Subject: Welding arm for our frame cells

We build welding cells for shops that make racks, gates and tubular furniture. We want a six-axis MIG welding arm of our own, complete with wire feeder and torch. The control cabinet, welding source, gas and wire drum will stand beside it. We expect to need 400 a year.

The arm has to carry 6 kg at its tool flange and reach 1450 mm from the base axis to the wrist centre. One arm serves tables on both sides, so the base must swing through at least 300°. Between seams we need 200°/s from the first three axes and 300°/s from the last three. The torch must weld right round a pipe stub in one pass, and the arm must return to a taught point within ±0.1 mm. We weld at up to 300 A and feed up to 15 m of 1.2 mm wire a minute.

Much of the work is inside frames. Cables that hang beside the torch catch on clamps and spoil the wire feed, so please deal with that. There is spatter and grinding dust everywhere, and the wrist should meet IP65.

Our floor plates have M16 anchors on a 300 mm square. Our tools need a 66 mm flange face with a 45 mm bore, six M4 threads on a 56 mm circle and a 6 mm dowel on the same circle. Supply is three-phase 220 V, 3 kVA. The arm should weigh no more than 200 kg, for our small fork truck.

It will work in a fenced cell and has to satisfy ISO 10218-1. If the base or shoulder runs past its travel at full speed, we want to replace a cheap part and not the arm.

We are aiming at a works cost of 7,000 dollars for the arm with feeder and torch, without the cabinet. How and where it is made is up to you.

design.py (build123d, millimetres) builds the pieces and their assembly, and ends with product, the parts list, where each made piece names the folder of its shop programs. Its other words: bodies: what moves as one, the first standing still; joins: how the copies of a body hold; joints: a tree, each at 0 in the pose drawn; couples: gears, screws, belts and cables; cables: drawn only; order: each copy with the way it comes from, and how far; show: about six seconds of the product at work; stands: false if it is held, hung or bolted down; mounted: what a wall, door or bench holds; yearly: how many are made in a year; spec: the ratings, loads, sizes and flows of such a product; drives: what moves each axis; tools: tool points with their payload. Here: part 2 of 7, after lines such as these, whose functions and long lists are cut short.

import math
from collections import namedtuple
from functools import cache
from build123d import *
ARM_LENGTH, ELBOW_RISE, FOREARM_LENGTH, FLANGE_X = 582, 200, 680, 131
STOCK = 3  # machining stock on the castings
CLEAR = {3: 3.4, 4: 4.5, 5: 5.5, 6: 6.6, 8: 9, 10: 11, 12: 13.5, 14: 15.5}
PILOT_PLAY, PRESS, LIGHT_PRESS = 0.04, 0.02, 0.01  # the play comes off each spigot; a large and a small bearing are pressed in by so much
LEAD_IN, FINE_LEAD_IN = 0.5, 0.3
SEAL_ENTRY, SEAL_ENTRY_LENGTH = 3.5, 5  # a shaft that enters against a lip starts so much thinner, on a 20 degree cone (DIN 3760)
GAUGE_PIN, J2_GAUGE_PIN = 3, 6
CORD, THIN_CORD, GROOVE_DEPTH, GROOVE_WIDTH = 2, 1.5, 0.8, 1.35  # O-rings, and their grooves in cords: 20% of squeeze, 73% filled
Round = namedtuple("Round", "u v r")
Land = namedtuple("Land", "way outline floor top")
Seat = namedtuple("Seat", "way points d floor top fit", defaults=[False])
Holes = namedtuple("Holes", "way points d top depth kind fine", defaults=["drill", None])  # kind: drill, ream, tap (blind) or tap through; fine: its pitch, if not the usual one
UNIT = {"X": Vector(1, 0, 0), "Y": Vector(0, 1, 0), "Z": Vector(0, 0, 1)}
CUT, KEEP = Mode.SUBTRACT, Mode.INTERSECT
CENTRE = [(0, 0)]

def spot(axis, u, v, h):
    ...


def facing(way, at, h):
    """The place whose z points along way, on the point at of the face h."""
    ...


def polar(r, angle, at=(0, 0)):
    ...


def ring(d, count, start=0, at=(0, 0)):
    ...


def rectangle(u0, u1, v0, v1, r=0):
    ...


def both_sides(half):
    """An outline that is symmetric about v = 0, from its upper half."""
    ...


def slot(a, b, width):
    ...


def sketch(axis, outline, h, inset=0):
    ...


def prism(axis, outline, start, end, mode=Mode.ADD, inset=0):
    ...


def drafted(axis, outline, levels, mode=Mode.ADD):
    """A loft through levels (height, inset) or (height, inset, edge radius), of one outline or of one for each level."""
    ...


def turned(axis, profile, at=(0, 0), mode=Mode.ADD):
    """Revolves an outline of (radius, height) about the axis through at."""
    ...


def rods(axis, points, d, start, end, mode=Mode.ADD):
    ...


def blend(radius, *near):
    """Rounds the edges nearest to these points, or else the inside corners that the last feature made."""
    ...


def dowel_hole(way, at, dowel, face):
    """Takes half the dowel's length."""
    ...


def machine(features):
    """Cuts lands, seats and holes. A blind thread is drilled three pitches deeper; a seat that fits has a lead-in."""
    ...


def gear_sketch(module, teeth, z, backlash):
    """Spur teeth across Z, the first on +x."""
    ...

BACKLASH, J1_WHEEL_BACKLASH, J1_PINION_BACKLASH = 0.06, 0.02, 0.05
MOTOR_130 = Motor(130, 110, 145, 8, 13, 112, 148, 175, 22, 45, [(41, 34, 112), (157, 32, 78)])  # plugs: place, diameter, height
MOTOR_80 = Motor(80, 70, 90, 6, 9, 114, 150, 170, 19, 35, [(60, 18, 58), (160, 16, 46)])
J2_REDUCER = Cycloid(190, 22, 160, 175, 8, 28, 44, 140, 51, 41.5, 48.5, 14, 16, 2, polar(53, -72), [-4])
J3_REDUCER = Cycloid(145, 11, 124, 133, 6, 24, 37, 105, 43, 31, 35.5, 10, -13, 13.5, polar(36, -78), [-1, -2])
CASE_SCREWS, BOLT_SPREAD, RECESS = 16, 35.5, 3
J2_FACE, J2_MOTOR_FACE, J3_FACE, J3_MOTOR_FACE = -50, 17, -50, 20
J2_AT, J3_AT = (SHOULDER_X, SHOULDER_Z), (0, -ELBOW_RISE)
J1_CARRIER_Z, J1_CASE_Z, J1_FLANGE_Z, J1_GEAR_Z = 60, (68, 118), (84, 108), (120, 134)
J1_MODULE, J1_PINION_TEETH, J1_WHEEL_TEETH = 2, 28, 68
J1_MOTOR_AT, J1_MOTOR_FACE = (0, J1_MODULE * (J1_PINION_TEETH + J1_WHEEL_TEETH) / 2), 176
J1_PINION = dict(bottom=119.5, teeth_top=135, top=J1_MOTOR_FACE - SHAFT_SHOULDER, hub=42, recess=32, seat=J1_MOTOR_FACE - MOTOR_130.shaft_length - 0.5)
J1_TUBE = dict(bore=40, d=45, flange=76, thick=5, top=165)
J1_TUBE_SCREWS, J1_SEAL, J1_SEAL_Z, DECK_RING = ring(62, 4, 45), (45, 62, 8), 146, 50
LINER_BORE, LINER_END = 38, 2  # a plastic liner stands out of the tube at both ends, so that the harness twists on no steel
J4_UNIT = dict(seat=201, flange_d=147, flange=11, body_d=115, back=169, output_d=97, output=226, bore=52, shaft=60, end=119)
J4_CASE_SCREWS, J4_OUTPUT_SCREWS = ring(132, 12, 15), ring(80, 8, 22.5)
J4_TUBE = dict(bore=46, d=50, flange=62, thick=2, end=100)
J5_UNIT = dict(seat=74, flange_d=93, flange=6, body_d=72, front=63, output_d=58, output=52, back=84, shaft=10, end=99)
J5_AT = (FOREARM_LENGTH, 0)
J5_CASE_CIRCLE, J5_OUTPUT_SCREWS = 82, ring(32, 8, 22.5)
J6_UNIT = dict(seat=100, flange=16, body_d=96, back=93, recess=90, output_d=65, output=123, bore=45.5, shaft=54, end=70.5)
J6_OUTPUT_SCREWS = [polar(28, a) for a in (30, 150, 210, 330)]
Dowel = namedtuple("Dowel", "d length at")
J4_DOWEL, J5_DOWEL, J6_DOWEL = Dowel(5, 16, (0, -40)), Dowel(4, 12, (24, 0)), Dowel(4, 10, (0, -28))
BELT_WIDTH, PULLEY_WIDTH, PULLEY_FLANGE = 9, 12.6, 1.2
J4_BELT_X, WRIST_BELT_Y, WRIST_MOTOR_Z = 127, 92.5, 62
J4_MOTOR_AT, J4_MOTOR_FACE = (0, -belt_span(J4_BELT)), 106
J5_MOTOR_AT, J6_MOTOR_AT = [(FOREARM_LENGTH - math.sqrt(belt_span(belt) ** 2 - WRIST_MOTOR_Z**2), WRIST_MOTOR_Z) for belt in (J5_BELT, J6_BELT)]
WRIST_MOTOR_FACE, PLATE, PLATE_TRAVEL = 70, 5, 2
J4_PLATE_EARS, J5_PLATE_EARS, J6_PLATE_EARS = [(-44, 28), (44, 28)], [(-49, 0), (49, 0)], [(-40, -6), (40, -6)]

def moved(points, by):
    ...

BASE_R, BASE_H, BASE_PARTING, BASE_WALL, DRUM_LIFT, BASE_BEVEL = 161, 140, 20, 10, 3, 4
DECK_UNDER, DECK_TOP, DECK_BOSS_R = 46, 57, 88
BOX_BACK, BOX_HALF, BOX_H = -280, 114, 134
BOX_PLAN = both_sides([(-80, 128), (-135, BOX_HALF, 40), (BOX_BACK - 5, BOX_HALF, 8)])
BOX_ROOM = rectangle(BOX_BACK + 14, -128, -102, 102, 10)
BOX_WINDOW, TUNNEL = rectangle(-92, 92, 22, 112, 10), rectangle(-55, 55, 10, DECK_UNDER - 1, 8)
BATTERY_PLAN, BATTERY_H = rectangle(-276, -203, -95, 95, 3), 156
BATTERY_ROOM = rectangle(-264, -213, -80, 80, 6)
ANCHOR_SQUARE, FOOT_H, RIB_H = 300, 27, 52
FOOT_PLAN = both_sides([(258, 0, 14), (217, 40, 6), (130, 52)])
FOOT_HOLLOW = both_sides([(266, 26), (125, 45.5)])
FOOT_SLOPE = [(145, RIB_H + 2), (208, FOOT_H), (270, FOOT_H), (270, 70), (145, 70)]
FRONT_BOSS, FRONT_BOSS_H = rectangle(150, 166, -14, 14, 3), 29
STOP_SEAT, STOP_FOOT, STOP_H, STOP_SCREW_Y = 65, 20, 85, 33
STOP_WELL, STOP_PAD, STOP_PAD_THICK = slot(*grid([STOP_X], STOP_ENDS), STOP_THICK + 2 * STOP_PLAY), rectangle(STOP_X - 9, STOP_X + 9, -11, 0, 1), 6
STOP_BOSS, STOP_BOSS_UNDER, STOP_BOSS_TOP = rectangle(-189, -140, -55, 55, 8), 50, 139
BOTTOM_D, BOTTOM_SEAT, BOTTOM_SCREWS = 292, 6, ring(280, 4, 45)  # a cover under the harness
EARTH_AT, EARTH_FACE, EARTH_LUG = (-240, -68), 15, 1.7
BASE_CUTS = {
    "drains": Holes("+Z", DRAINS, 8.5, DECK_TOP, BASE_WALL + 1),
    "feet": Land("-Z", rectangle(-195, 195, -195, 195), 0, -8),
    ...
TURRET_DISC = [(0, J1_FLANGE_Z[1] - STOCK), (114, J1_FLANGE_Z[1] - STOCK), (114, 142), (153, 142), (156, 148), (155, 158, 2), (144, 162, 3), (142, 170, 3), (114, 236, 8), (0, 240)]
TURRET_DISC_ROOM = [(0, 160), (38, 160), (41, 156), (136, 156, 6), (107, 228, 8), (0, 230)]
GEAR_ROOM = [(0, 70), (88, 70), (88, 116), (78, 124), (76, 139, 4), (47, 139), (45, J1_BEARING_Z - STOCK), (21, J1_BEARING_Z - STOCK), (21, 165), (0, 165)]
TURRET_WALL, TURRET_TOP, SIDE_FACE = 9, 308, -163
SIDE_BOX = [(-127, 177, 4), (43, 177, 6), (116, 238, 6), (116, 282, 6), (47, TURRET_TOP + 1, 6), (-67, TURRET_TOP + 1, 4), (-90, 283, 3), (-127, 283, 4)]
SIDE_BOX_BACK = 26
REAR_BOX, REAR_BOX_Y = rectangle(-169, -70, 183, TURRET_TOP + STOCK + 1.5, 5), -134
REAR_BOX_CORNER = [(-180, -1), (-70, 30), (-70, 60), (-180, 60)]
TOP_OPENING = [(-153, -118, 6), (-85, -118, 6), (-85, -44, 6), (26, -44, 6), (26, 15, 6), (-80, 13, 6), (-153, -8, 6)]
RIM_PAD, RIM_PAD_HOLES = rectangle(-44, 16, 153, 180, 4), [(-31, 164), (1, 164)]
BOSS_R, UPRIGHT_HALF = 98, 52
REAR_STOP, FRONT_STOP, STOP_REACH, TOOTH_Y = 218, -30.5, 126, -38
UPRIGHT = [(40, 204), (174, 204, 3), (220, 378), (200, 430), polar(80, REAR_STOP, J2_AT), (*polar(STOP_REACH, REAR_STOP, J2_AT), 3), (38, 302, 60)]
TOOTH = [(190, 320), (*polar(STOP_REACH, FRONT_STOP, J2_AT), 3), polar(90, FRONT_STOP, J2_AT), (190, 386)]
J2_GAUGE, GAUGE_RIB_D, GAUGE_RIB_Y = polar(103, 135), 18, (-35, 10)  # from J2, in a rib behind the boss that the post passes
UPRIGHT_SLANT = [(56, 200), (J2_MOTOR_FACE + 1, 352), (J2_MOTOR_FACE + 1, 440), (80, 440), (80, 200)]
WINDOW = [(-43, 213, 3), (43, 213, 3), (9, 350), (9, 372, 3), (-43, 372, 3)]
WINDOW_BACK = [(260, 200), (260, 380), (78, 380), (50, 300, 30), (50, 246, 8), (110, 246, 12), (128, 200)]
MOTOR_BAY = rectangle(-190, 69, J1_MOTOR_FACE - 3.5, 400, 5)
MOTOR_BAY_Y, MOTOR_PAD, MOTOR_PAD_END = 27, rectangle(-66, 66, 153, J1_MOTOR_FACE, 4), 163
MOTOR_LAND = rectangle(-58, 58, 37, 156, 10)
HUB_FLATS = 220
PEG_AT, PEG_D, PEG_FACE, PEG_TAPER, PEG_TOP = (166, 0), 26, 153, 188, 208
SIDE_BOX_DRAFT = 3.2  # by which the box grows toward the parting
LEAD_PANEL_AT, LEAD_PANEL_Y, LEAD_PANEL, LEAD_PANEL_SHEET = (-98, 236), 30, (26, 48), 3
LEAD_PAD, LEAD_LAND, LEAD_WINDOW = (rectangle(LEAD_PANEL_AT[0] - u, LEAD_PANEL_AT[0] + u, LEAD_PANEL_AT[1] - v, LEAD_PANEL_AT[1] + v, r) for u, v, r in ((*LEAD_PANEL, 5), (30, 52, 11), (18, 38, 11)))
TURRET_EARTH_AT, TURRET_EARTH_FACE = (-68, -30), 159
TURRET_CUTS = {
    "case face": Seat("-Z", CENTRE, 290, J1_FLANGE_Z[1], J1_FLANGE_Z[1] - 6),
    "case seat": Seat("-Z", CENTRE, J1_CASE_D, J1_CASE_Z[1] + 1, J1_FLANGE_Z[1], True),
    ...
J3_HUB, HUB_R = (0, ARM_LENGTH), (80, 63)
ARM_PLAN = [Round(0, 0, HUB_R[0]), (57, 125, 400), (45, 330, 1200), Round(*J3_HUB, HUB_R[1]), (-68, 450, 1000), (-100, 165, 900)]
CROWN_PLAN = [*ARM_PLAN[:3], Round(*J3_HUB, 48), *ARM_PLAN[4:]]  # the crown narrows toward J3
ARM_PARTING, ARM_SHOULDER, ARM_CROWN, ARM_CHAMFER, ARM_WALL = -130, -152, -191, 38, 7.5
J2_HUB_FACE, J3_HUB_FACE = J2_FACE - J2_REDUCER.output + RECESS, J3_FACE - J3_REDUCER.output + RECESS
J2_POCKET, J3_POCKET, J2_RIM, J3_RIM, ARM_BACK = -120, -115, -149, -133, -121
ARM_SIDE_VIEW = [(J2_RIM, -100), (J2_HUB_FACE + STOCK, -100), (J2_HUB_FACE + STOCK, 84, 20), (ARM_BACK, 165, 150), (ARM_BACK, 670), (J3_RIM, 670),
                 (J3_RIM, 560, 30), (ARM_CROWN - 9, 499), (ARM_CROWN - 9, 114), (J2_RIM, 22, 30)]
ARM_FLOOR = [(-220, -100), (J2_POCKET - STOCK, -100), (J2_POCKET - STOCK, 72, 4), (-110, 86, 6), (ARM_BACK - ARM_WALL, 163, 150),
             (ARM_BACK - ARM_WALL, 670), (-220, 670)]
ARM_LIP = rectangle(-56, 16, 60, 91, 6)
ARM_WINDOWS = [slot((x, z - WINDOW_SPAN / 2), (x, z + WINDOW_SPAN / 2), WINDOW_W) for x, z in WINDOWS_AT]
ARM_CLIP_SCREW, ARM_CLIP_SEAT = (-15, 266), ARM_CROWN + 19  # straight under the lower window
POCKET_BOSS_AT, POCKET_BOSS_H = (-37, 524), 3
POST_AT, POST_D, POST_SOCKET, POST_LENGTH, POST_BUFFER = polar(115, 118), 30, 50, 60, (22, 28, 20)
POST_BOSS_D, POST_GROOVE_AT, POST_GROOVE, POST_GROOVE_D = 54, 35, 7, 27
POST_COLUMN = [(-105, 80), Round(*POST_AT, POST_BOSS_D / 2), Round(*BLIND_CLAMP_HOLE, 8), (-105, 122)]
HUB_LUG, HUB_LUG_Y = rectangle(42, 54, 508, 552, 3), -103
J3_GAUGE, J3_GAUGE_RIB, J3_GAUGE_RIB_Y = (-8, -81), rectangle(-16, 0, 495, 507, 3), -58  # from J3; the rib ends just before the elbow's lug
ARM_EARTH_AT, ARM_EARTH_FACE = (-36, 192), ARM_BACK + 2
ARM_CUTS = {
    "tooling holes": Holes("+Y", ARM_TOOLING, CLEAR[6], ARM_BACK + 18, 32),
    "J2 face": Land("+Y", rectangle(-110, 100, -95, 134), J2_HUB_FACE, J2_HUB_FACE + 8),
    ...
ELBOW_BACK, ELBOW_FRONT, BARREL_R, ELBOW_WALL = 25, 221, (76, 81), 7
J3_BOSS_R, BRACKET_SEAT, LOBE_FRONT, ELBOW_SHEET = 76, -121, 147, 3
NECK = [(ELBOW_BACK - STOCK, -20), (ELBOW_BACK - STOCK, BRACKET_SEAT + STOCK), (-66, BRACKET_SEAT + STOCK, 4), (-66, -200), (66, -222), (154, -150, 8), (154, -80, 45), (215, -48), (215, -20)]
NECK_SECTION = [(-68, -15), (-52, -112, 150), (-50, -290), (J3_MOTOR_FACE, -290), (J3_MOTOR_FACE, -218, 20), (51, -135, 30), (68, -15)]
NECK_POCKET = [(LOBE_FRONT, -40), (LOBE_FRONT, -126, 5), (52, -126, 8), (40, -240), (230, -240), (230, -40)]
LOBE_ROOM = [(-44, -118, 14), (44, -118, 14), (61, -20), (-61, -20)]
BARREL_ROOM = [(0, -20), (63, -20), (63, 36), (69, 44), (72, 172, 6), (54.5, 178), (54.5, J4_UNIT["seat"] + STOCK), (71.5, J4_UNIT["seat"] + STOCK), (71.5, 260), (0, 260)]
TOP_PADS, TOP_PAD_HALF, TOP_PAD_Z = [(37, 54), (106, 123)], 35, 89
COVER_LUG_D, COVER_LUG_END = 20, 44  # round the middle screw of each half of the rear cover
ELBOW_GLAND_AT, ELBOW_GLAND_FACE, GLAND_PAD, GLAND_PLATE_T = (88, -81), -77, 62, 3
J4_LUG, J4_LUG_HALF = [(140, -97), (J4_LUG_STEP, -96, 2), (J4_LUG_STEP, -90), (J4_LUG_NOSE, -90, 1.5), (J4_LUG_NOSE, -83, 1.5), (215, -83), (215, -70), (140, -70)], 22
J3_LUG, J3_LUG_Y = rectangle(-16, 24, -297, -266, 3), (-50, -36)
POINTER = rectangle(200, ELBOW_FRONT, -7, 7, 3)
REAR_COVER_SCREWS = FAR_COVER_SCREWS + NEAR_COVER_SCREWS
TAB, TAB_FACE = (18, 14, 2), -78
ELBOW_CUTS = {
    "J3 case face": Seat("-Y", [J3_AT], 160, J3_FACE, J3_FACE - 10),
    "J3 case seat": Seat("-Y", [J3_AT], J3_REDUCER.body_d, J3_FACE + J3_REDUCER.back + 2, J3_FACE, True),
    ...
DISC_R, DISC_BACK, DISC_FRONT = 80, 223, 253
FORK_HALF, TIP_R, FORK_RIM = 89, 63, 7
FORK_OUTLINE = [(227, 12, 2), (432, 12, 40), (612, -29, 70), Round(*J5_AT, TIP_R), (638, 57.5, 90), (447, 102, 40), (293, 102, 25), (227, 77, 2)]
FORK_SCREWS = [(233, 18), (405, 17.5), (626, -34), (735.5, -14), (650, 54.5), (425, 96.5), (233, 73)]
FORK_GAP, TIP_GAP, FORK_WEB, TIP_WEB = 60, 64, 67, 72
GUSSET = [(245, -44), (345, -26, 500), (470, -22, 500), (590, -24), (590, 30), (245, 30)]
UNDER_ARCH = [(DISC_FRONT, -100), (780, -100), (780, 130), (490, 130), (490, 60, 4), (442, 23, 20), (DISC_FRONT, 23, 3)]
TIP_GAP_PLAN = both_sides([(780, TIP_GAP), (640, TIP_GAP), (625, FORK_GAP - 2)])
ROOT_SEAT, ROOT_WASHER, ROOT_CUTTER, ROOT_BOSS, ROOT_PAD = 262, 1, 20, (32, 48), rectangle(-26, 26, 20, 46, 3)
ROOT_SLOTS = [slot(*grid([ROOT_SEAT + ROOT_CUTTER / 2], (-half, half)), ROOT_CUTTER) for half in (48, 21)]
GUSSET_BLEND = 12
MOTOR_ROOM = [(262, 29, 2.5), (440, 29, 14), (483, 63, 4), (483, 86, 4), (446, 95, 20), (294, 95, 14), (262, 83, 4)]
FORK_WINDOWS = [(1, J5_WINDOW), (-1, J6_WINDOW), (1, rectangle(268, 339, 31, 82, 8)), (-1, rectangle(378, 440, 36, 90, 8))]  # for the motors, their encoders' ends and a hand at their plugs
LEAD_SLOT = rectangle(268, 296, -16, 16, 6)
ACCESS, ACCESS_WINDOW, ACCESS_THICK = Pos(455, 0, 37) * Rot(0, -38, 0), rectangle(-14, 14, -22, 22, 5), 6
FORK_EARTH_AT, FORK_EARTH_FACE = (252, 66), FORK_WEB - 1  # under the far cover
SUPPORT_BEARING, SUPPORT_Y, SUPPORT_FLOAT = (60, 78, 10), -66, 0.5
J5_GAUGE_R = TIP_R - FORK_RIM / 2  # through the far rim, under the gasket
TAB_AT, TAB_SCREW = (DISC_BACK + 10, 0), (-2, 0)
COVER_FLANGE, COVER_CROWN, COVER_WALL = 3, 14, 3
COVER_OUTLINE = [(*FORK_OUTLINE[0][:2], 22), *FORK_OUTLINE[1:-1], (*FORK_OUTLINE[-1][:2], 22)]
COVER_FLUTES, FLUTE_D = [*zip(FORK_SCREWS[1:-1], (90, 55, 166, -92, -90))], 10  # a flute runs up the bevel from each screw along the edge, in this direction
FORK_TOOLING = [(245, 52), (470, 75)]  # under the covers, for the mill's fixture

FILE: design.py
FOREARM_CUTS = {
    "near tooling holes": Holes("-Y", FORK_TOOLING, 8.5, -FORK_WEB, FORK_WEB),
    "far tooling holes": Holes("+Y", FORK_TOOLING, 8.5, FORK_WEB, FORK_WEB),
    "near face": Land("-Y", rectangle(215, 755, -75, 115), -FORK_HALF, -FORK_HALF - 8),
    "near threads": Holes("-Y", FORK_SCREWS, 3, -FORK_HALF, 8, "tap"),
    "J6 plate seat": Land("-Y", rectangle(J6_MOTOR_AT[0] - 53, J6_MOTOR_AT[0] + 53, 34, 86, 6), -WRIST_MOTOR_FACE, -FORK_HALF),
    "J6 plate threads": Holes("-Y", moved(J6_PLATE_EARS, J6_MOTOR_AT), 5, -WRIST_MOTOR_FACE, 12, "tap through"),
    "bearing boss": Seat("-Y", [J5_AT], 96, SUPPORT_Y - SUPPORT_BEARING[2], -FORK_HALF),
    "bearing seat": Seat("-Y", [J5_AT], SUPPORT_BEARING[1], SUPPORT_Y + SUPPORT_FLOAT, SUPPORT_Y - SUPPORT_BEARING[2], True),
    "trunnion way": Seat("-Y", [J5_AT], 73, -TIP_GAP + 1, SUPPORT_Y + SUPPORT_FLOAT),
    "tab seat": Land("-Y", rectangle(DISC_BACK - 6, DISC_BACK + 22, -11, 11, 4), TAB_FACE, TAB_FACE - 6),
    "tab thread": Holes("-Y", moved([TAB_SCREW], TAB_AT), 3, TAB_FACE, 6, "tap"),
    "far face": Land("+Y", rectangle(215, 755, -75, 115), FORK_HALF, FORK_HALF + 8),
    "far threads": Holes("+Y", FORK_SCREWS, 3, FORK_HALF, 8, "tap"),
    "J5 plate seat": Land("+Y", rectangle(J5_MOTOR_AT[0] - 61, J5_MOTOR_AT[0] + 61, 30, 93, 6), WRIST_MOTOR_FACE, FORK_HALF),
    "J5 plate threads": Holes("+Y", moved(J5_PLATE_EARS, J5_MOTOR_AT), 5, WRIST_MOTOR_FACE, 12, "tap through"),
    "J5 case face": Seat("+Y", [J5_AT], 98, J5_UNIT["seat"], FORK_HALF),
    "J5 case seat": Seat("+Y", [J5_AT], J5_UNIT["body_d"], FORK_GAP - 1, J5_UNIT["seat"], True),
    "J5 case threads": Holes("+Y", ring(J5_CASE_CIRCLE, 8, 22.5, J5_AT), 4, J5_UNIT["seat"], 8, "tap"),
    "gauge hole": Holes("+Y", [polar(J5_GAUGE_R, 0, J5_AT)], GAUGE_PIN, FORK_HALF, FORK_HALF - TIP_GAP + 1, "ream"),
    "earth face": Land("+Y", slot(FORK_EARTH_AT, *moved([FORK_EARTH_AT], (12, 0)), 16), FORK_EARTH_FACE, FORK_WEB + 1),
    "earth thread": Holes("+Y", [FORK_EARTH_AT], 5, FORK_EARTH_FACE, 10, "tap"),
    "lower screw seats": Land("-Z", ROOT_SLOTS[0], 21.5, -ROOT_BOSS[1] - 1),
    "upper screw seats": Land("-Z", ROOT_SLOTS[1], 44, 21.5),
    "root face": Seat("-X", CENTRE, 170, DISC_BACK, DISC_BACK - 6),
    "output recess": Seat("-X", CENTRE, J4_UNIT["output_d"], J4_UNIT["output"], DISC_BACK, True),
    "cable bore": Seat("-X", CENTRE, J4_TUBE["bore"], DISC_FRONT + 1, J4_UNIT["output"]),
    "output holes": Holes("-X", J4_OUTPUT_SCREWS, CLEAR[5], J4_UNIT["output"], 37),
    "dowel hole": dowel_hole("-X", J4_DOWEL.at, J4_DOWEL, J4_UNIT["output"]),
}

# ---------------------------------------------------------------- wrist
WRIST_R, RING_TOP, HOUSING_END, SEAL_RING_X, SEAL_RING_END = 58, 70, J6_UNIT["seat"], J6_UNIT["seat"] + J6_UNIT["flange"], 126
LEG = [Round(0, 0, 30), (RING_TOP + 4, -25), (RING_TOP + 4, 25)]
SCOOP_R, NEAR_HUB_Y, HUB_BORE = 38, (-61, -26), 45
J6_MODULE, J6_PINION_TEETH, J6_WHEEL_TEETH, J6_GEAR_X = 1, 21, 64, (84, 91)
J6_SHAFT_AT = (-J6_MODULE * (J6_PINION_TEETH + J6_WHEEL_TEETH) / 2, 0)
MITRE = dict(module=1.25, teeth=20, face=5.5, back=20, hub=18, screw=16.8, key=15)
# Belt, mitre pair and spur pair lie before the J6 reducer and carry 0.4 N m at its peak. With the belt's tension no bearing gets over 200 N; a 608 bears 1370 at rest
SHAFT_D, SMALL_BEARING, PINION_BEARING, CROSS_BEARING = 8, (8, 16, 5), (10, 19, 5), (8, 22, 7)
JOURNAL_D, PINION_JOURNAL_D = SHAFT_D + 0.005, PINION_BEARING[0] + LIGHT_PRESS  # ground to k5 and m5
SPACER, SHIM = 4, 1  # the shim behind the driving mitre gear is chosen to set the mesh
GEAR_POCKET, POCKET_X, PINION_POCKET, BEARING_WAY = J6_UNIT["body_d"], 80, 24, 17
REAR_BEARING_X, FLOAT, PINION_BEARING_X = MITRE["back"] + SPACER, 0.5, POCKET_X - PINION_BEARING[2]
REAR_SEAT_END, LONG_SPACER = REAR_BEARING_X + SMALL_BEARING[2] + 1, PINION_BEARING_X - REAR_BEARING_X - SMALL_BEARING[2]
# The mitre gear's thrust passes two spacers and the pinion's bearing to this plate; the rear bearing slides in its H7 seat
KEEPER_SCREWS, KEEPER_SHEET = [polar(43, 180 + a) for a in (-20, 20)], 1.5
KEEPER = [Round(*KEEPER_SCREWS[0], 4.3), (-45.4, 10.6), Round(*J6_SHAFT_AT, 10.5), (-45.4, -10.6), Round(*KEEPER_SCREWS[1], 4.3), Round(*J6_SHAFT_AT, 10.5)]
REAR_SEAL, FRONT_SEAL, FRONT_SEAL_X = (50, 62, 7), (70, 85, 8), 121
REAR_SEAL_X = POCKET_X - REAR_SEAL[2]
RING_SCREWS, TRUNNION_SCREWS = ring(105, 12, 15), ring(52.5, 6, 30)
TRUNNION_END = -85
# Tool flange: 66 face, 45 H7 bore, 6 x M4 and a 6 H7 dowel on a circle of 56
FLANGE_D, FLANGE_BORE, FLANGE_THREADS, FLANGE_DOWEL = 66, 45, ring(56, 6), Dowel(6, 12, polar(28, 90))
WRIST_TAB_AT, WRIST_TAB_FACE = (61, 0), -56
# The J5 output screws bear on a steel ring (bore, diameter, thickness), so that each takes 6 kN with 92 MPa on the casting: 115 N m of friction against the drive's peak of 74
J5_HEADS, WASHER_RING = 44, (23, 41.4, 2)
# The mitre room takes fresh grease by one port in the near hub and gives the old up by the other; the spur gears' room empties by a port under the ring. Set screws close all three
WRIST_PORTS, WRIST_PLUG = {"mitre inlet": ("+Z", (0, -44), 30.5, 9), "mitre outlet": ("-Z", (0, -44), -30.5, 9), "spur outlet": ("-Z", (87, 0), -WRIST_R, 11)}, 6
J6_GAUGE = 50, 0  # on the far side, from a lug of the insulating flange into the seal ring
WRIST_CUTS = {
    "ring face": Seat("+X", CENTRE, 124, HOUSING_END, HOUSING_END + 6),
    "gear pocket": Seat("+X", CENTRE, GEAR_POCKET, POCKET_X, HOUSING_END, True),
    "seal bore": Seat("+X", CENTRE, REAR_SEAL[1], REAR_SEAL_X, POCKET_X, True),
    "cable bore": Seat("+X", CENTRE, REAR_SEAL[0] + 2, RING_TOP - 2, REAR_SEAL_X),
    "pinion pocket": Seat("+X", [J6_SHAFT_AT], PINION_POCKET, POCKET_X, HOUSING_END),
    "shaft way": Holes("+X", [J6_SHAFT_AT], 12, POCKET_X, POCKET_X - 20),
    "bearing way": Seat("+X", [J6_SHAFT_AT], BEARING_WAY, REAR_SEAT_END, PINION_BEARING_X),
    "rear bearing seat": Seat("+X", [J6_SHAFT_AT], SMALL_BEARING[1], REAR_BEARING_X - FLOAT, REAR_SEAT_END, True),
    "pinion bearing seat": Seat("+X", [J6_SHAFT_AT], PINION_BEARING[1] - LIGHT_PRESS, PINION_BEARING_X, POCKET_X, True),
    "keeper threads": Holes("+X", KEEPER_SCREWS, 3, POCKET_X, 6, "tap"),
    "ring threads": Holes("+X", RING_SCREWS, 4, HOUSING_END, 10, "tap"),
    "trunnion face": Seat("-Y", CENTRE, 68, NEAR_HUB_Y[0], NEAR_HUB_Y[0] - 6),
    "mitre bore": Seat("-Y", CENTRE, HUB_BORE, NEAR_HUB_Y[1] + 1, NEAR_HUB_Y[0], True),
    "trunnion threads": Holes("-Y", TRUNNION_SCREWS, 3, NEAR_HUB_Y[0], 7, "tap"),
    "screw face": Seat("-Y", CENTRE, 42, J5_HEADS + WASHER_RING[2], 28),
    "tab seat": Land("-Y", rectangle(WRIST_TAB_AT[0] - 12, WRIST_TAB_AT[0] + 12, -16, 16, 4), WRIST_TAB_FACE, WRIST_TAB_FACE - 4),
    "output face": Seat("+Y", CENTRE, 66, J5_UNIT["output"], J5_UNIT["output"] + 8),
    "output pilot": Seat("+Y", CENTRE, 20, 43, J5_UNIT["output"], True),
    "output holes": Holes("+Y", J5_OUTPUT_SCREWS, CLEAR[4], J5_UNIT["output"], 9),
    "dowel hole": dowel_hole("+Y", J5_DOWEL.at, J5_DOWEL, J5_UNIT["output"]),
    "gauge hole": Holes("+Y", [(J5_GAUGE_R, 0)], GAUGE_PIN, WRIST_R, 7, "ream"),
    **{name: Holes(way, [at], WRIST_PLUG, face, depth, "tap through") for name, (way, at, face, depth) in WRIST_PORTS.items()},
}


# ---------------------------------------------------------------- castings
# Each has its outer body with machining stock, the rooms that the cores leave, and its cuts.
@cache
def base_foot():
    with BuildPart() as foot:
        drafted("Z", FOOT_PLAN, [(-STOCK, 1), (BASE_PARTING, 0), (RIB_H + 6, 1.2)])
        prism("Y", FOOT_SLOPE, -60, 60, CUT)
        prism("Y", rectangle(100, FOOT_SLOPE[0][0], RIB_H + 2, 70), -60, 60, CUT)
        drafted("Z", FOOT_HOLLOW, [(FOOT_H, 1), (RIB_H + 10, 0)], CUT)
    return foot.part


@cache
def base_body():
    foot = base_foot()
    with BuildPart() as base:
        turned("Z", [(0, DRUM_LIFT), (BASE_R - BASE_BEVEL, DRUM_LIFT, 2), (BASE_R, BASE_PARTING), (BASE_R - 4, BASE_H + STOCK), (0, BASE_H + STOCK)])
        with PolarLocations(0, 4, 45):
            add(foot)
        blend(4)
        drafted("Z", BOX_PLAN, [(DRUM_LIFT, BASE_BEVEL, 2), (BASE_PARTING, 0), (BOX_H, 3, 7)])
        drafted("Z", BATTERY_PLAN, [(BOX_H - 12, 0), (BATTERY_H + STOCK, 0.8)])
        drafted("Z", STOP_BOSS, [(BOX_H - 4, -0.3), (STOP_BOSS_TOP, 0)])
        drafted("Z", FRONT_BOSS, [(DRUM_LIFT, 0.6), (BASE_PARTING, 0), (FRONT_BOSS_H, 0.3)])
        inside, boss = BASE_R - BASE_WALL - 4, J1_CARRIER_Z + 4 + STOCK
        turned("Z", [(0, boss), (DECK_BOSS_R, boss), (DECK_BOSS_R + 6, DECK_TOP, 4), (inside - 1, DECK_TOP, 6), (inside + 1, BASE_H + 9), (0, BASE_H + 9)], mode=CUT)
    return base.part


@cache
def base_room():
    with BuildPart() as room:
        drafted("Z", BOX_ROOM, [(10, 0, 4), (BOX_H - BASE_WALL, 0, 4)])
        rods("Z", CENTRE, 2 * BASE_R - 4, 0, BOX_H, CUT)
        prism("Z", STOP_BOSS, STOP_BOSS_UNDER, BOX_H, CUT)
        rods("Z", [EARTH_AT], 14, 0, EARTH_FACE + STOCK, CUT)
        inside = BASE_R - BASE_WALL - 2
        turned("Z", [(0, -25), (inside - 2, -25), (inside - 1, -STOCK), (inside, DECK_UNDER + 1, 6), (76, DECK_UNDER + 1), (72, DECK_UNDER - STOCK), (0, DECK_UNDER - STOCK)])
        rods("Z", ring(282, 4, 45), 18, BOTTOM_SEAT - STOCK, DECK_UNDER + 2, CUT)
        prism("X", TUNNEL, -180, -120)
        prism("X", BOX_WINDOW, BOX_BACK - 8, BOX_BACK + 20)
        prism("Z", BATTERY_ROOM, BOX_H - 20, BATTERY_H + 6)
    return room.part


def finished(body, rooms, cuts):
    with BuildPart() as piece:
        add(body)
        for room in rooms:
            add(room, mode=CUT)
        machine(cuts)
    return piece.part


@cache
def stop_well():
    with BuildPart() as well:
        prism("Z", STOP_WELL, STOP_SEAT + STOCK, BASE_H + 9, inset=STOCK)
    return well.part


def make_base():
    return finished(base_body(), [base_room(), stop_well()], BASE_CUTS)


def both_ways(near, far, edge=None):
    """Levels with 1.2 degrees of draft to both sides of the parting y = 0."""
    rounding = (edge,) if edge else ()
    return [(near, -near / 48, *rounding), (0, 0), (far, far / 48, *rounding)]


@cache
def turret_upright():
    tooth = stop_tooth()
    with BuildPart() as upright:
        drafted("Y", UPRIGHT, both_ways(-UPRIGHT_HALF, UPRIGHT_HALF + 6, 3))
        prism("X", UPRIGHT_SLANT, 0, 260, CUT)
        near, far = J2_FACE - STOCK, J2_MOTOR_FACE + STOCK
        turned("Y", [(0, near), (BOSS_R - 0.6, near), (BOSS_R + 0.5, 0), (BOSS_R, far), (0, far)], J2_AT)
        turned("Y", [(0, GAUGE_RIB_Y[0]), (GAUGE_RIB_D / 2 - 0.7, GAUGE_RIB_Y[0], 2), (GAUGE_RIB_D / 2, 0), (GAUGE_RIB_D / 2 - 0.2, GAUGE_RIB_Y[1], 2), (0, GAUGE_RIB_Y[1])], *moved([J2_GAUGE], J2_AT))
        add(tooth)
    return upright.part


@cache
def stop_tooth():
    with BuildPart() as tooth:
        drafted("Y", TOOTH, [(-UPRIGHT_HALF, 0.3), (TOOTH_Y, 0)])
    return tooth.part


@cache
def turret_peg():
    """With the web that flares from it into the turret's cone."""
    r = PEG_D / 2
    with BuildPart() as peg:
        rods("Z", [PEG_AT], PEG_D, PEG_FACE - STOCK, PEG_TOP)
        prism("Z", both_sides([(PEG_AT[0] - 2, r - 0.2), (140, r + 1, 30), (112, r + 16)]), PEG_FACE + 2, PEG_TOP)
        prism("Y", [(PEG_AT[0] + r + 1, PEG_TAPER), (200, PEG_TAPER), (200, PEG_TOP), (PEG_AT[0] + r - 7, PEG_TOP)], -r, r, CUT)
    return peg.part


@cache
def turret_body():
    upright, peg = turret_upright(), turret_peg()
    with BuildPart() as rear_box:
        drafted("Y", REAR_BOX, both_ways(REAR_BOX_Y, SIDE_BOX_BACK + 1))
        prism("Z", REAR_BOX_CORNER, 170, 330, CUT)
    with BuildPart() as turret:
        drafted("Y", SIDE_BOX, [(SIDE_FACE - STOCK, 0), (0, -SIDE_BOX_DRAFT), (SIDE_BOX_BACK, 0.5 - SIDE_BOX_DRAFT)])
        prism("X", rectangle(-UPRIGHT_HALF + 6, 60, 190, 330), 60, 130, CUT)
        turned("Z", TURRET_DISC)
        blend(8, (-53, -129, 176))
        add([upright, rear_box.part])
        drafted("Y", RIM_PAD, [(SIDE_FACE - STOCK, 0), (-130, -1)])
        add(peg)
        drafted("Y", MOTOR_PAD, [(MOTOR_BAY_Y + 2, -2.6), (MOTOR_PAD_END, 0, 2)])
        rods("Z", [J1_MOTOR_AT], 82, J1_FLANGE_Z[1] + 2, 150)
        drafted("Y", MOTOR_BAY, [(MOTOR_BAY_Y, 2), (200, -1.2)], CUT)
        drafted("Y", LEAD_PAD, [(SIDE_BOX_BACK - 4, -0.5), (LEAD_PANEL_Y + STOCK, 0)])
        prism("Z", MOTOR_LAND, J1_MOTOR_FACE - 8, J1_MOTOR_FACE + STOCK)
        for side in (-1, 1):
            prism("Z", rectangle(*sorted((side * HUB_FLATS / 2, side * 120)), -40, 40), 100, TURRET_DISC[2][1] - 4, CUT)
    return turret.part


@cache
def turret_room():
    with BuildPart() as room:
        prism("Y", REAR_BOX, REAR_BOX_Y + TURRET_WALL, SIDE_BOX_BACK - TURRET_WALL, inset=12)
        prism("Z", REAR_BOX_CORNER, 170, 330, CUT, inset=-TURRET_WALL)
        prism("Y", SIDE_BOX, SIDE_FACE + 12, SIDE_BOX_BACK - TURRET_WALL + 1, inset=7)
        prism("X", rectangle(-UPRIGHT_HALF - 3, 60, 170, 330), 32, 130, CUT)
        prism("Y", SIDE_BOX, SIDE_FACE - 8, SIDE_FACE + 14, inset=13)
        turned("Z", TURRET_DISC_ROOM)
        prism("Z", rectangle(-200, 80, MOTOR_BAY_Y - TURRET_WALL - 0.5, 200), 140, 260, CUT)
        prism("Z", TOP_OPENING, TURRET_TOP - 20, TURRET_TOP + 9)
        rods("Z", [TURRET_EARTH_AT], 14, 150, TURRET_EARTH_FACE + STOCK, CUT)
    return room.part


@cache
def turret_window():
    tooth = stop_tooth()
    with BuildPart() as window:
        prism("X", WINDOW, 40, 250)
        prism("Y", WINDOW_BACK, -60, 60, KEEP)
        rods("Y", [J2_AT], 2 * BOSS_R + 2, -60, 60, CUT)
        add(tooth, mode=CUT)
        prism("Y", MOTOR_BAY, MOTOR_BAY_Y - TURRET_WALL, 200, CUT, inset=-TURRET_WALL)
    return window.part


def reducer_room(reducer, motor, at, face, motor_face):
    """The cored way through a joint's boss, with stock for the reducer's seat and the motor's pilot."""
    seat, pilot, end = reducer.body_d / 2 - STOCK, motor.pilot / 2 - STOCK, face + reducer.back + 2
    with BuildPart() as room:
        turned("Y", [(0, face - 25), (seat, face - 25), (seat, end + 5, 4), (pilot + 6, end + 12, 4), (pilot + 6, motor_face - 16), (pilot, motor_face - 12), (pilot, motor_face + 25), (0, motor_face + 25)], at)
    return room.part


@cache
def gear_room():
    with BuildPart() as room:
        turned("Z", GEAR_ROOM)
        turned("Z", [(0, 122), (29, 122), (29, 150, 4), (44, 156, 4), (50, J1_MOTOR_FACE - 4), (50, J1_MOTOR_FACE + 20), (0, J1_MOTOR_FACE + 20)], J1_MOTOR_AT)
    return room.part


def turret_rooms():
    return [turret_room(), turret_window(), gear_room(), reducer_room(J2_REDUCER, MOTOR_130, J2_AT, J2_FACE, J2_MOTOR_FACE)]


def make_turret():
    return finished(turret_body(), turret_rooms(), TURRET_CUTS)

@cache
def arm_body():
    with BuildPart() as arm:
        drafted("Y", [CROWN_PLAN, CROWN_PLAN, ARM_PLAN, ARM_PLAN], [(ARM_CROWN, ARM_CHAMFER, 14), (ARM_SHOULDER, 0.6, 14), (ARM_PARTING, 0), (-90, 0.9)])
        prism("X", ARM_SIDE_VIEW, -130, 130, KEEP)
        turned("Y", [(0, ARM_BACK - 4), (HUB_R[1] - 1, ARM_BACK - 4), (HUB_R[1] - 1.8, J3_HUB_FACE + STOCK), (0, J3_HUB_FACE + STOCK)], J3_HUB)
        turned("Y", [(0, ARM_BACK - 1), (7, ARM_BACK - 1), (6.5, ARM_EARTH_FACE + STOCK), (0, ARM_EARTH_FACE + STOCK)], ARM_EARTH_AT)
        turned("Y", [(0, ARM_BACK), (POST_BOSS_D / 2 + 1, ARM_BACK), (POST_BOSS_D / 2, J2_HUB_FACE + STOCK), (0, J2_HUB_FACE + STOCK)], POST_AT)
        drafted("Y", HUB_LUG, [(ARM_BACK - 4, -0.7), (HUB_LUG_Y, 0)])
        drafted("Y", J3_GAUGE_RIB, [(ARM_BACK - 4, -4), (J3_HUB_FACE, -0.7), (J3_GAUGE_RIB_Y, 0)])
    return arm.part


@cache
def arm_room():
    with BuildPart() as room:
        drafted("Y", [CROWN_PLAN, CROWN_PLAN, ARM_PLAN, ARM_PLAN], [(ARM_CROWN + ARM_WALL, ARM_CHAMFER + 3, 8), (ARM_SHOULDER + 3, ARM_WALL + 0.5), (ARM_PARTING, ARM_WALL), (-105, ARM_WALL + 1)])
        prism("X", ARM_FLOOR, -130, 130, KEEP)
        turned("Y", [(0, J3_RIM - 2), (52, J3_RIM - 2), (52, J3_POCKET - STOCK, 3), (0, J3_POCKET - STOCK)], J3_HUB)
        drafted("Y", ARM_LIP, [(ARM_CROWN - 2, 0.5), (ARM_CROWN + 2 * ARM_WALL, 0)])
        rods("Y", [ARM_CLIP_SCREW], 15, ARM_CROWN, ARM_CLIP_SEAT + STOCK, CUT)
        prism("Y", POST_COLUMN, ARM_CROWN, J2_HUB_FACE, CUT)
        rods("Y", [POCKET_BOSS_AT], 13, ARM_BACK - ARM_WALL - POCKET_BOSS_H, ARM_BACK, CUT)
        for window in ARM_WINDOWS:
            drafted("Y", window, [(ARM_BACK - 12, 0), (ARM_BACK + 25, 1)])
    return room.part


def make_lower_arm():
    return finished(arm_body(), [arm_room()], ARM_CUTS)


@cache
def elbow_neck():
    with BuildPart() as pocket:
        prism("Y", NECK_POCKET, -70, 70)
        prism("X", NECK_SECTION, 0, 240, KEEP, inset=ELBOW_WALL)
    with BuildPart() as neck:
        drafted("Y", NECK, both_ways(-72, 72))
        prism("X", NECK_SECTION, -80, 240, KEEP)
        add(pocket.part, mode=CUT)
    return neck.part


@cache
def elbow_body():
    neck, back, front = elbow_neck(), ELBOW_BACK - STOCK, ELBOW_FRONT + STOCK
    with BuildPart() as elbow:
        turned("X", [(0, back), (BARREL_R[0], back), (BARREL_R[1], front), (0, front)])
        for x0, x1 in TOP_PADS:
            drafted("Y", rectangle(x0, x1, 45, TOP_PAD_Z + STOCK, 2), both_ways(-TOP_PAD_HALF, TOP_PAD_HALF, 3))
            blend(8)
        add(neck)
        blend(30, (114, -63, -47), (116, 64, -46))
        u, v, half = *ELBOW_GLAND_AT, GLAND_PAD / 2
        drafted("Y", rectangle(u - half, u + half, v - half, v + half, 6), [(ELBOW_GLAND_FACE - STOCK, 0), (-48, -4)])
        blend(4)
        near, far = J3_FACE - STOCK, J3_MOTOR_FACE + STOCK
        turned("Y", [(0, near), (J3_BOSS_R - 1, near), (J3_BOSS_R, 0), (J3_BOSS_R - 12, far, 6), (0, far)], J3_AT)
        for at in REAR_COVER_SCREWS[1::3]:
            turned("X", [(0, back + 1), (COVER_LUG_D / 2, back + 1), (COVER_LUG_D / 2, COVER_LUG_END, 6), (0, COVER_LUG_END)], at)
        drafted("Y", J4_LUG, both_ways(-J4_LUG_HALF, J4_LUG_HALF))
        drafted("Y", J3_LUG, [(J3_LUG_Y[0], 0.5), (J3_LUG_Y[1], 0)])
        drafted("Y", POINTER, [(-BARREL_R[1] - 2, 1), (-70, 0)])
    return elbow.part


@cache
def elbow_room():
    with BuildPart() as room:
        prism("X", LOBE_ROOM, ELBOW_BACK - STOCK - 1, LOBE_FRONT - ELBOW_WALL)
        turned("X", BARREL_ROOM)
        for y, z in moved(J4_PLATE_EARS, J4_MOTOR_AT):  # pads for the motor plate
            prism("X", rectangle(min(y - 7, 2 * y), max(y + 7, 2 * y), z - 9, z + 8, 3), J4_MOTOR_FACE + PLATE - STOCK, LOBE_FRONT, CUT)
    return room.part


def elbow_rooms():
    return [elbow_room(), reducer_room(J3_REDUCER, MOTOR_80, J3_AT, J3_FACE, J3_MOTOR_FACE)]


def make_elbow():
    return finished(elbow_body(), elbow_rooms(), ELBOW_CUTS)


@cache
def belt_pocket(side):
    """The hollow of one fork arm, under its cover."""
    floor, top = side * FORK_WEB, side * (FORK_HALF + 9)
    with BuildPart() as pocket:
        drafted("Y", FORK_OUTLINE, [(floor, FORK_RIM + 0.4, 2.5), (top, FORK_RIM - 0.4)])
        for p in FORK_SCREWS:
            add(Solid.make_cone(6.4, 5.4, 34, Plane(facing("+Y" if side > 0 else "-Y", p, floor - side))), mode=CUT)
        drafted("Y", rectangle(605, 770, -80, 80), [(floor - side, -4), (side * TIP_WEB, 8)], CUT)
        boss = J5_UNIT["seat"] + STOCK if side > 0 else SUPPORT_BEARING[2] - SUPPORT_Y + STOCK
        add(Solid.make_cone(47.5, 46, boss - FORK_WEB, Plane(facing("+Y" if side > 0 else "-Y", J5_AT, floor))), mode=CUT)
        for p in moved(J5_PLATE_EARS, J5_MOTOR_AT) if side > 0 else moved(J6_PLATE_EARS, J6_MOTOR_AT):
            add(Solid.make_cone(11, 10, WRIST_MOTOR_FACE + STOCK - FORK_WEB + 1, Plane(facing("+Y" if side > 0 else "-Y", p, floor - side))), mode=CUT)
    return pocket.part


@cache
def forearm_body():
    pockets, half = [belt_pocket(side) for side in (-1, 1)], FORK_HALF + STOCK
    with BuildPart() as root_blend:
        prism("Z", both_sides([(DISC_FRONT + 2 * GUSSET_BLEND, FORK_WEB - 1.5), (DISC_FRONT, FORK_WEB - 0.5, GUSSET_BLEND), (DISC_FRONT - 1, DISC_R + 2), (DISC_FRONT - 6, DISC_R + 2)]), -37, 14)
        turned("X", [(0, DISC_BACK), (DISC_R - 2.5, DISC_BACK), (DISC_R - 2.5, DISC_FRONT + 30), (0, DISC_FRONT + 30)], mode=KEEP)
    with BuildPart() as forearm:
        drafted("Y", FORK_OUTLINE, [(-half, 0), (0, -1.7), (half, 0)])
        drafted("Y", GUSSET, both_ways(-FORK_WEB + 0.5, FORK_WEB - 0.5))
        blend(8)
        turned("X", [(0, DISC_BACK - STOCK - 2), (DISC_R, DISC_BACK - STOCK + 1), (DISC_R, DISC_FRONT, 2), (0, DISC_FRONT)])
        add(root_blend.part)
        add(pockets, mode=CUT)
    return forearm.part


@cache
def fork_gap():
    with BuildPart() as gap:
        prism("Y", UNDER_ARCH, -FORK_GAP, FORK_GAP)
        prism("Z", TIP_GAP_PLAN, -100, 130)
        turned("Y", [(0, FORK_GAP), (46, FORK_GAP, 2), (50, TIP_GAP + 1), (0, TIP_GAP + 1)], J5_AT, CUT)
        rods("Y", [J5_AT], 66, -FORK_HALF, FORK_HALF)
        turned("X", rectangle(*ROOT_BOSS, DISC_FRONT - 5, ROOT_SEAT + STOCK, 2), mode=CUT)
    return gap.part


@cache
def motor_room():
    with BuildPart() as room:
        prism("Y", MOTOR_ROOM, -FORK_GAP, FORK_GAP)
        for side, window in FORK_WINDOWS:
            prism("Y", window, 0, side * FORK_HALF)
        prism("X", ROOT_PAD, DISC_FRONT, ROOT_SEAT + STOCK, CUT)
        prism("Z", LEAD_SLOT, 15, 40)
        extrude(ACCESS * sketch("Z", ACCESS_WINDOW, -ACCESS_THICK), 2 * ACCESS_THICK, dir=Plane(ACCESS).z_dir)
    return room.part


def forearm_rooms():
    return [fork_gap(), motor_room()]


def make_forearm():
    return finished(forearm_body(), forearm_rooms(), FOREARM_CUTS)


def flutes(d):
    return [Solid.make_cylinder(d / 2, 2 * FLUTE_D, Plane(spot("Y", *p, COVER_FLANGE + FLUTE_D / 2), z_dir=spot("Y", *polar(1, way), 1))) for p, way in COVER_FLUTES]


@cache
def fork_cover_body():
    """The far cover; its joint face is y = 0."""
    with BuildPart() as cover:
        drafted("Y", COVER_OUTLINE, [(COVER_FLANGE - 1, 2.6), (COVER_CROWN, 14, 5)])
        drafted("Y", FORK_OUTLINE, [(-STOCK, 0), (COVER_FLANGE, 0.2)])
        add(flutes(FLUTE_D), mode=CUT)
    return cover.part


@cache
def fork_cover_room():
    with BuildPart() as room:
        drafted("Y", COVER_OUTLINE, [(-STOCK, FORK_RIM + 0.1), (COVER_FLANGE - 1, FORK_RIM + 0.6), (COVER_CROWN - COVER_WALL, 16, 2)])
        for p in FORK_SCREWS:
            add(Solid.make_cone(6.6, 7.6, 20, Plane(facing("+Y", p, -STOCK - 2))), mode=CUT)
        add(flutes(FLUTE_D + 2 * COVER_WALL), mode=CUT)
    return room.part


FORK_COVER_CUTS = {
    "joint face": Land("-Y", rectangle(215, 755, -75, 115), 0, -8),
    "screw holes": Holes("-Y", FORK_SCREWS, CLEAR[3], 0, COVER_FLANGE),
    "head seats": Seat("+Y", FORK_SCREWS, 8, COVER_FLANGE - 0.4, COVER_CROWN),
}


@cache
def make_far_cover():
    return finished(fork_cover_body(), [fork_cover_room()], FORK_COVER_CUTS)


def make_near_cover():
    far = make_far_cover()
    with BuildPart() as near:
        add(far)
        mirror(about=Plane.XZ, mode=Mode.REPLACE)
    return near.part


@cache
def wrist_body():
    with BuildPart() as wrist:
        rods("X", CENTRE, 2 * WRIST_R - 1, -35, RING_TOP + 5)
        prism("Y", LEG, -70, 70, KEEP)
        turned("X", [(0, RING_TOP), (WRIST_R, RING_TOP, 3), (WRIST_R, HOUSING_END + 2 * STOCK), (0, HOUSING_END + 2 * STOCK)])
        prism("Y", both_sides([(HOUSING_END + STOCK + 1.5, 0), (HOUSING_END + STOCK - 0.5, 70), (-40, 70)]), -70, 70, KEEP)
        blend(5, (RING_TOP, 0, 25), (RING_TOP, 0, -25))
        turned("Y", [(0, NEAR_HUB_Y[0] - STOCK - 1), (30.5, NEAR_HUB_Y[0] - STOCK + 0.5), (30.5, -30), (0, -30)])
        turned("Y", [(0, 40), (29, 40), (29, J5_UNIT["output"] + STOCK - 0.5), (0, J5_UNIT["output"] + STOCK + 1)])
    return wrist.part


@cache
def wrist_room():
    with BuildPart() as room:
        rods("X", CENTRE, 2 * SCOOP_R, -45, RING_TOP)
        rods("Y", CENTRE, 59, -50, NEAR_HUB_Y[1], CUT)
        rods("X", [J6_SHAFT_AT], 26, 0, RING_TOP, CUT)
        turned("X", [(0, 60), (23, 60), (23, 74), (28, 76), (28, POCKET_X + STOCK), (GEAR_POCKET / 2 - STOCK, POCKET_X + STOCK), (GEAR_POCKET / 2 - STOCK, 120), (0, 120)])
        rods("Y", CENTRE, HUB_BORE - 2 * STOCK, -78, -20)
    return room.part


def make_wrist():
    return finished(wrist_body(), [wrist_room()], WRIST_CUTS)


# ---------------------------------------------------------------- turned and hobbed pieces
def chamfered(steps, lead_in):
    """The outline (radius, height) of a closed run of (diameter, height); each outside corner is chamfered."""
    points, profile = [Vector(d / 2, h) for d, h in steps], []
    area = sum(a.cross(b).Z for a, b in zip(points, points[1:] + points[:1]))
    for before, p, after in zip(points[-1:] + points, points, points[1:] + points[:1]):
        corner = p.X > 0 and (p - before).cross(after - p).Z * area > 0 and min((p - before).length, (after - p).length) > 2 * lead_in
        profile += [p + (q - p).normalized() * lead_in for q in (before, after)] if corner and lead_in else [p]
    return [(p.X, p.Y) for p in (profile if area > 0 else profile[::-1])]


def stepped(axis, steps, lead_in=LEAD_IN):
    turned(axis, chamfered(steps, lead_in))


def teeth(module, count, start, end, backlash=BACKLASH):
    """Cuts the gaps of a spur gear that stands along z."""
    rim = Face(Wire.make_circle(module * count / 2 + 4 * module, Plane.XY.offset(start)), [gear_sketch(module, count, start, backlash).outer_wire()])
    extrude(rim, end - start, dir=UNIT["Z"], mode=CUT)


# All of these stand along their own z, whose heights are those of their link along the joint's axis.
J1_TUBE_STEPS = [(J1_TUBE["bore"], DECK_UNDER - J1_TUBE["thick"]), (J1_TUBE["flange"], DECK_UNDER - J1_TUBE["thick"]), (J1_TUBE["flange"], DECK_UNDER),
                 (J1_TUBE["d"] - PILOT_PLAY, DECK_UNDER), (J1_TUBE["d"] - PILOT_PLAY, J1_TUBE["top"] - SEAL_ENTRY_LENGTH), (J1_TUBE["d"] - SEAL_ENTRY, J1_TUBE["top"]), (J1_TUBE["bore"], J1_TUBE["top"])]
J1_TUBE_CUTS = {"screw holes": Holes("-Z", J1_TUBE_SCREWS, CLEAR[4], DECK_UNDER - J1_TUBE["thick"], J1_TUBE["thick"])}
LINER_LENGTH = J1_TUBE["top"] - DECK_UNDER + J1_TUBE["thick"] + 2 * LINER_END
J1_PINION_D = J1_MODULE * (J1_PINION_TEETH + 2)
J1_PINION_STEPS = [(J1_PINION["recess"], J1_PINION["bottom"]), (J1_PINION_D, J1_PINION["bottom"]), (J1_PINION_D, J1_PINION["teeth_top"]), (J1_PINION["hub"], J1_PINION["teeth_top"]),
                   (J1_PINION["hub"], J1_PINION["top"]), (MOTOR_130.shaft, J1_PINION["top"]), (MOTOR_130.shaft, J1_PINION["seat"]), (J1_PINION["recess"], J1_PINION["seat"])]
SHAFT_KEY = {22: (6, 13.8), 19: (6, 12.3)}  # DIN 6885: width, and depth from the axis in the hub
HUB_KEY = {8: (2, 5), 10: (3, 6.4), 14: (5, 9.3), 60: (5, 31.6)}  # likewise for pulleys and mitre gears, on +y; their set screws only hold them endways
PARALLEL_KEY_B, PARALLEL_KEY_H, PARALLEL_KEY_L, PARALLEL_KEY_CHAMFER, KEY_FLOOR = 2, 2, 8, 0.2, 2.8  # in the two made shafts
J4_TUBE_STEPS = [(J4_TUBE["bore"], J4_TUBE["end"]), (J4_TUBE["d"] - PILOT_PLAY, J4_TUBE["end"]), (J4_TUBE["d"] - PILOT_PLAY, J4_UNIT["output"] - J4_TUBE["thick"]),
                 (J4_TUBE["flange"], J4_UNIT["output"] - J4_TUBE["thick"]), (J4_TUBE["flange"], J4_UNIT["output"]), (J4_TUBE["bore"], J4_UNIT["output"])]
TRUNNION_FACE, TRUNNION_BACK, TRUNNION_SHOULDER = -NEAR_HUB_Y[0], -TRUNNION_END, SUPPORT_BEARING[2] - SUPPORT_Y
TRUNNION_SEAT_D = SUPPORT_BEARING[0] + PRESS  # ground to m5
APEX, SHAFT_FLAT, MITRE_TOE = -J6_SHAFT_AT[0], 0.5, 9
INNER_BEARING, OUTER_BEARING = APEX + MITRE["back"] + SHIM, WRIST_BELT_Y - PULLEY_WIDTH / 2 - SHIM - CROSS_BEARING[2]  # as far apart as gear and pulley allow
INNER_SEAT = INNER_BEARING + CROSS_BEARING[2]
CROSS_SEAL = 8, 18, 5  # between the two sealed bearings; its lip faces the gears, and keeps their grease from the belt
CROSS_SEAL_SEAT = OUTER_BEARING - CROSS_SEAL[2] - 0.5
TRUNNION_STEPS = [(40, TRUNNION_FACE - 2), (HUB_BORE - PILOT_PLAY, TRUNNION_FACE - 2), (HUB_BORE - PILOT_PLAY, TRUNNION_FACE), (TRUNNION_SEAT_D, TRUNNION_FACE),
                  (TRUNNION_SEAT_D, TRUNNION_SHOULDER), (65, TRUNNION_SHOULDER), (65, TRUNNION_BACK), (CROSS_BEARING[1], TRUNNION_BACK), (CROSS_BEARING[1], OUTER_BEARING),
                  (CROSS_SEAL[1], OUTER_BEARING), (CROSS_SEAL[1], CROSS_SEAL_SEAT), (15, CROSS_SEAL_SEAT), (15, INNER_SEAT + 1), (19, INNER_SEAT + 1), (19, INNER_SEAT),
                  (CROSS_BEARING[1], INNER_SEAT), (CROSS_BEARING[1], INNER_BEARING), (40, INNER_BEARING)]
TRUNNION_CUTS = {"screw holes": Holes("+Z", TRUNNION_SCREWS, CLEAR[3], TRUNNION_BACK, TRUNNION_BACK - TRUNNION_FACE), "head seats": Seat("+Z", TRUNNION_SCREWS, 6, TRUNNION_BACK - 4.2, TRUNNION_BACK)}
CROSS_SHAFT_STEPS = [(0, APEX + MITRE_TOE), (JOURNAL_D, APEX + MITRE_TOE), (JOURNAL_D, J5_UNIT["end"]), (0, J5_UNIT["end"])]
CROSS_SHAFT_FLATS, PINION_SHAFT_FLATS = [APEX + MITRE["screw"], WRIST_BELT_Y], [MITRE["screw"]]
CROSS_SHAFT_KEYS, PINION_SHAFT_KEYS = [APEX + MITRE["key"], WRIST_BELT_Y], [MITRE["key"]]
J6_PINION_D, J6_WHEEL_D = J6_MODULE * (J6_PINION_TEETH + 2), J6_MODULE * (J6_WHEEL_TEETH + 2)
PINION_SHAFT_STEPS = [(0, MITRE_TOE), (JOURNAL_D, MITRE_TOE), (JOURNAL_D, PINION_BEARING_X + 0.3), (PINION_JOURNAL_D, PINION_BEARING_X + 0.3), (PINION_JOURNAL_D, POCKET_X), (12.5, POCKET_X),
                      (12.5, J6_GEAR_X[0]), (J6_PINION_D, J6_GEAR_X[0]), (J6_PINION_D, J6_GEAR_X[1]), (0, J6_GEAR_X[1])]
RING_GEAR_BORE = J6_UNIT["shaft"] - 2 * PRESS
RING_GEAR_STEPS = [(RING_GEAR_BORE, J6_GEAR_X[0]), (J6_WHEEL_D, J6_GEAR_X[0]), (J6_WHEEL_D, J6_GEAR_X[1]), (RING_GEAR_BORE, J6_GEAR_X[1])]
FLANGE_BACK, FLANGE_THICK = J6_UNIT["output"], FLANGE_X - J6_UNIT["output"]
TOOL_FLANGE_STEPS = [(FLANGE_BORE, FLANGE_BACK), (J6_UNIT["output_d"], FLANGE_BACK), (J6_UNIT["output_d"], FLANGE_BACK - RECESS), (FRONT_SEAL[0], FLANGE_BACK - RECESS), (FRONT_SEAL[0], FLANGE_X - 1.5),
                     (FLANGE_D, FLANGE_X - 1.5), (FLANGE_D, FLANGE_X), (FLANGE_BORE, FLANGE_X)]
TOOL_FLANGE_CUTS = {"output holes": Holes("+Z", J6_OUTPUT_SCREWS, CLEAR[4], FLANGE_X, FLANGE_THICK), "head seats": Seat("+Z", J6_OUTPUT_SCREWS, 7.5, FLANGE_X - 4.2, FLANGE_X),
                    "tool threads": Holes("+Z", FLANGE_THREADS, 4, FLANGE_X, FLANGE_THICK, "tap through"),
                    **{f"{name} dowel hole": Holes("+Z", [dowel.at], dowel.d, FLANGE_X, FLANGE_THICK, "ream") for name, dowel in (("tool", FLANGE_DOWEL), ("output", J6_DOWEL))}}
J6_RING, J6_RING_SEAT, GREASE_Z = 92, SEAL_RING_X - GROOVE_DEPTH * THIN_CORD, 108  # an O-ring closes the reducer against the seal ring
SEAL_END = FRONT_SEAL_X + FRONT_SEAL[2]
SEAL_RING_STEPS = [(80, SEAL_RING_X - RECESS), (J6_UNIT["recess"] - PILOT_PLAY, SEAL_RING_X - RECESS), (J6_UNIT["recess"] - PILOT_PLAY, SEAL_RING_X), (2 * WRIST_R, SEAL_RING_X), (2 * WRIST_R, SEAL_RING_END),
                   (93, SEAL_RING_END), (93, SEAL_END), (FRONT_SEAL[1], SEAL_END), (FRONT_SEAL[1], FRONT_SEAL_X), (80, FRONT_SEAL_X)]
SEAL_RING_CUTS = {"screw holes": Holes("+Z", RING_SCREWS, CLEAR[4], SEAL_RING_END, SEAL_RING_END - SEAL_RING_X), "head seats": Seat("+Z", RING_SCREWS, 7.5, SEAL_RING_END - 4.5, SEAL_RING_END),
                  "gauge hole": Holes("+Z", [J6_GAUGE], GAUGE_PIN, SEAL_RING_END, 6, "ream")}
TORCH_D, TORCH_FACE, TORCH_SCREWS = 83, FLANGE_X + 10, ring(72, 6, 15)
TORCH_SPIGOT, TORCH_DOWEL = 42, Dowel(4, 12, polar(36, 45))  # the torch goes back on in one place only
INSULATOR_DISC, INSULATOR_OUTLINE = 112, [Round(0, 0, TORCH_D / 2), (42, -6, 6), Round(*J6_GAUGE, 5), (42, 6, 6)]  # turned round, then milled to the torch's size but for the gauge's lug
# Its sleeve lines the whole J6 bore, so that the torch cable touches no steel
INSULATOR_STEPS = [(36, RING_TOP - 2), (44, RING_TOP - 2), (44, FLANGE_BACK), (FLANGE_BORE - PILOT_PLAY, FLANGE_BACK), (FLANGE_BORE - PILOT_PLAY, FLANGE_X), (INSULATOR_DISC, FLANGE_X), (INSULATOR_DISC, TORCH_FACE),
                   (TORCH_SPIGOT - PILOT_PLAY, TORCH_FACE), (TORCH_SPIGOT - PILOT_PLAY, TORCH_FACE + RECESS), (36, TORCH_FACE + RECESS)]
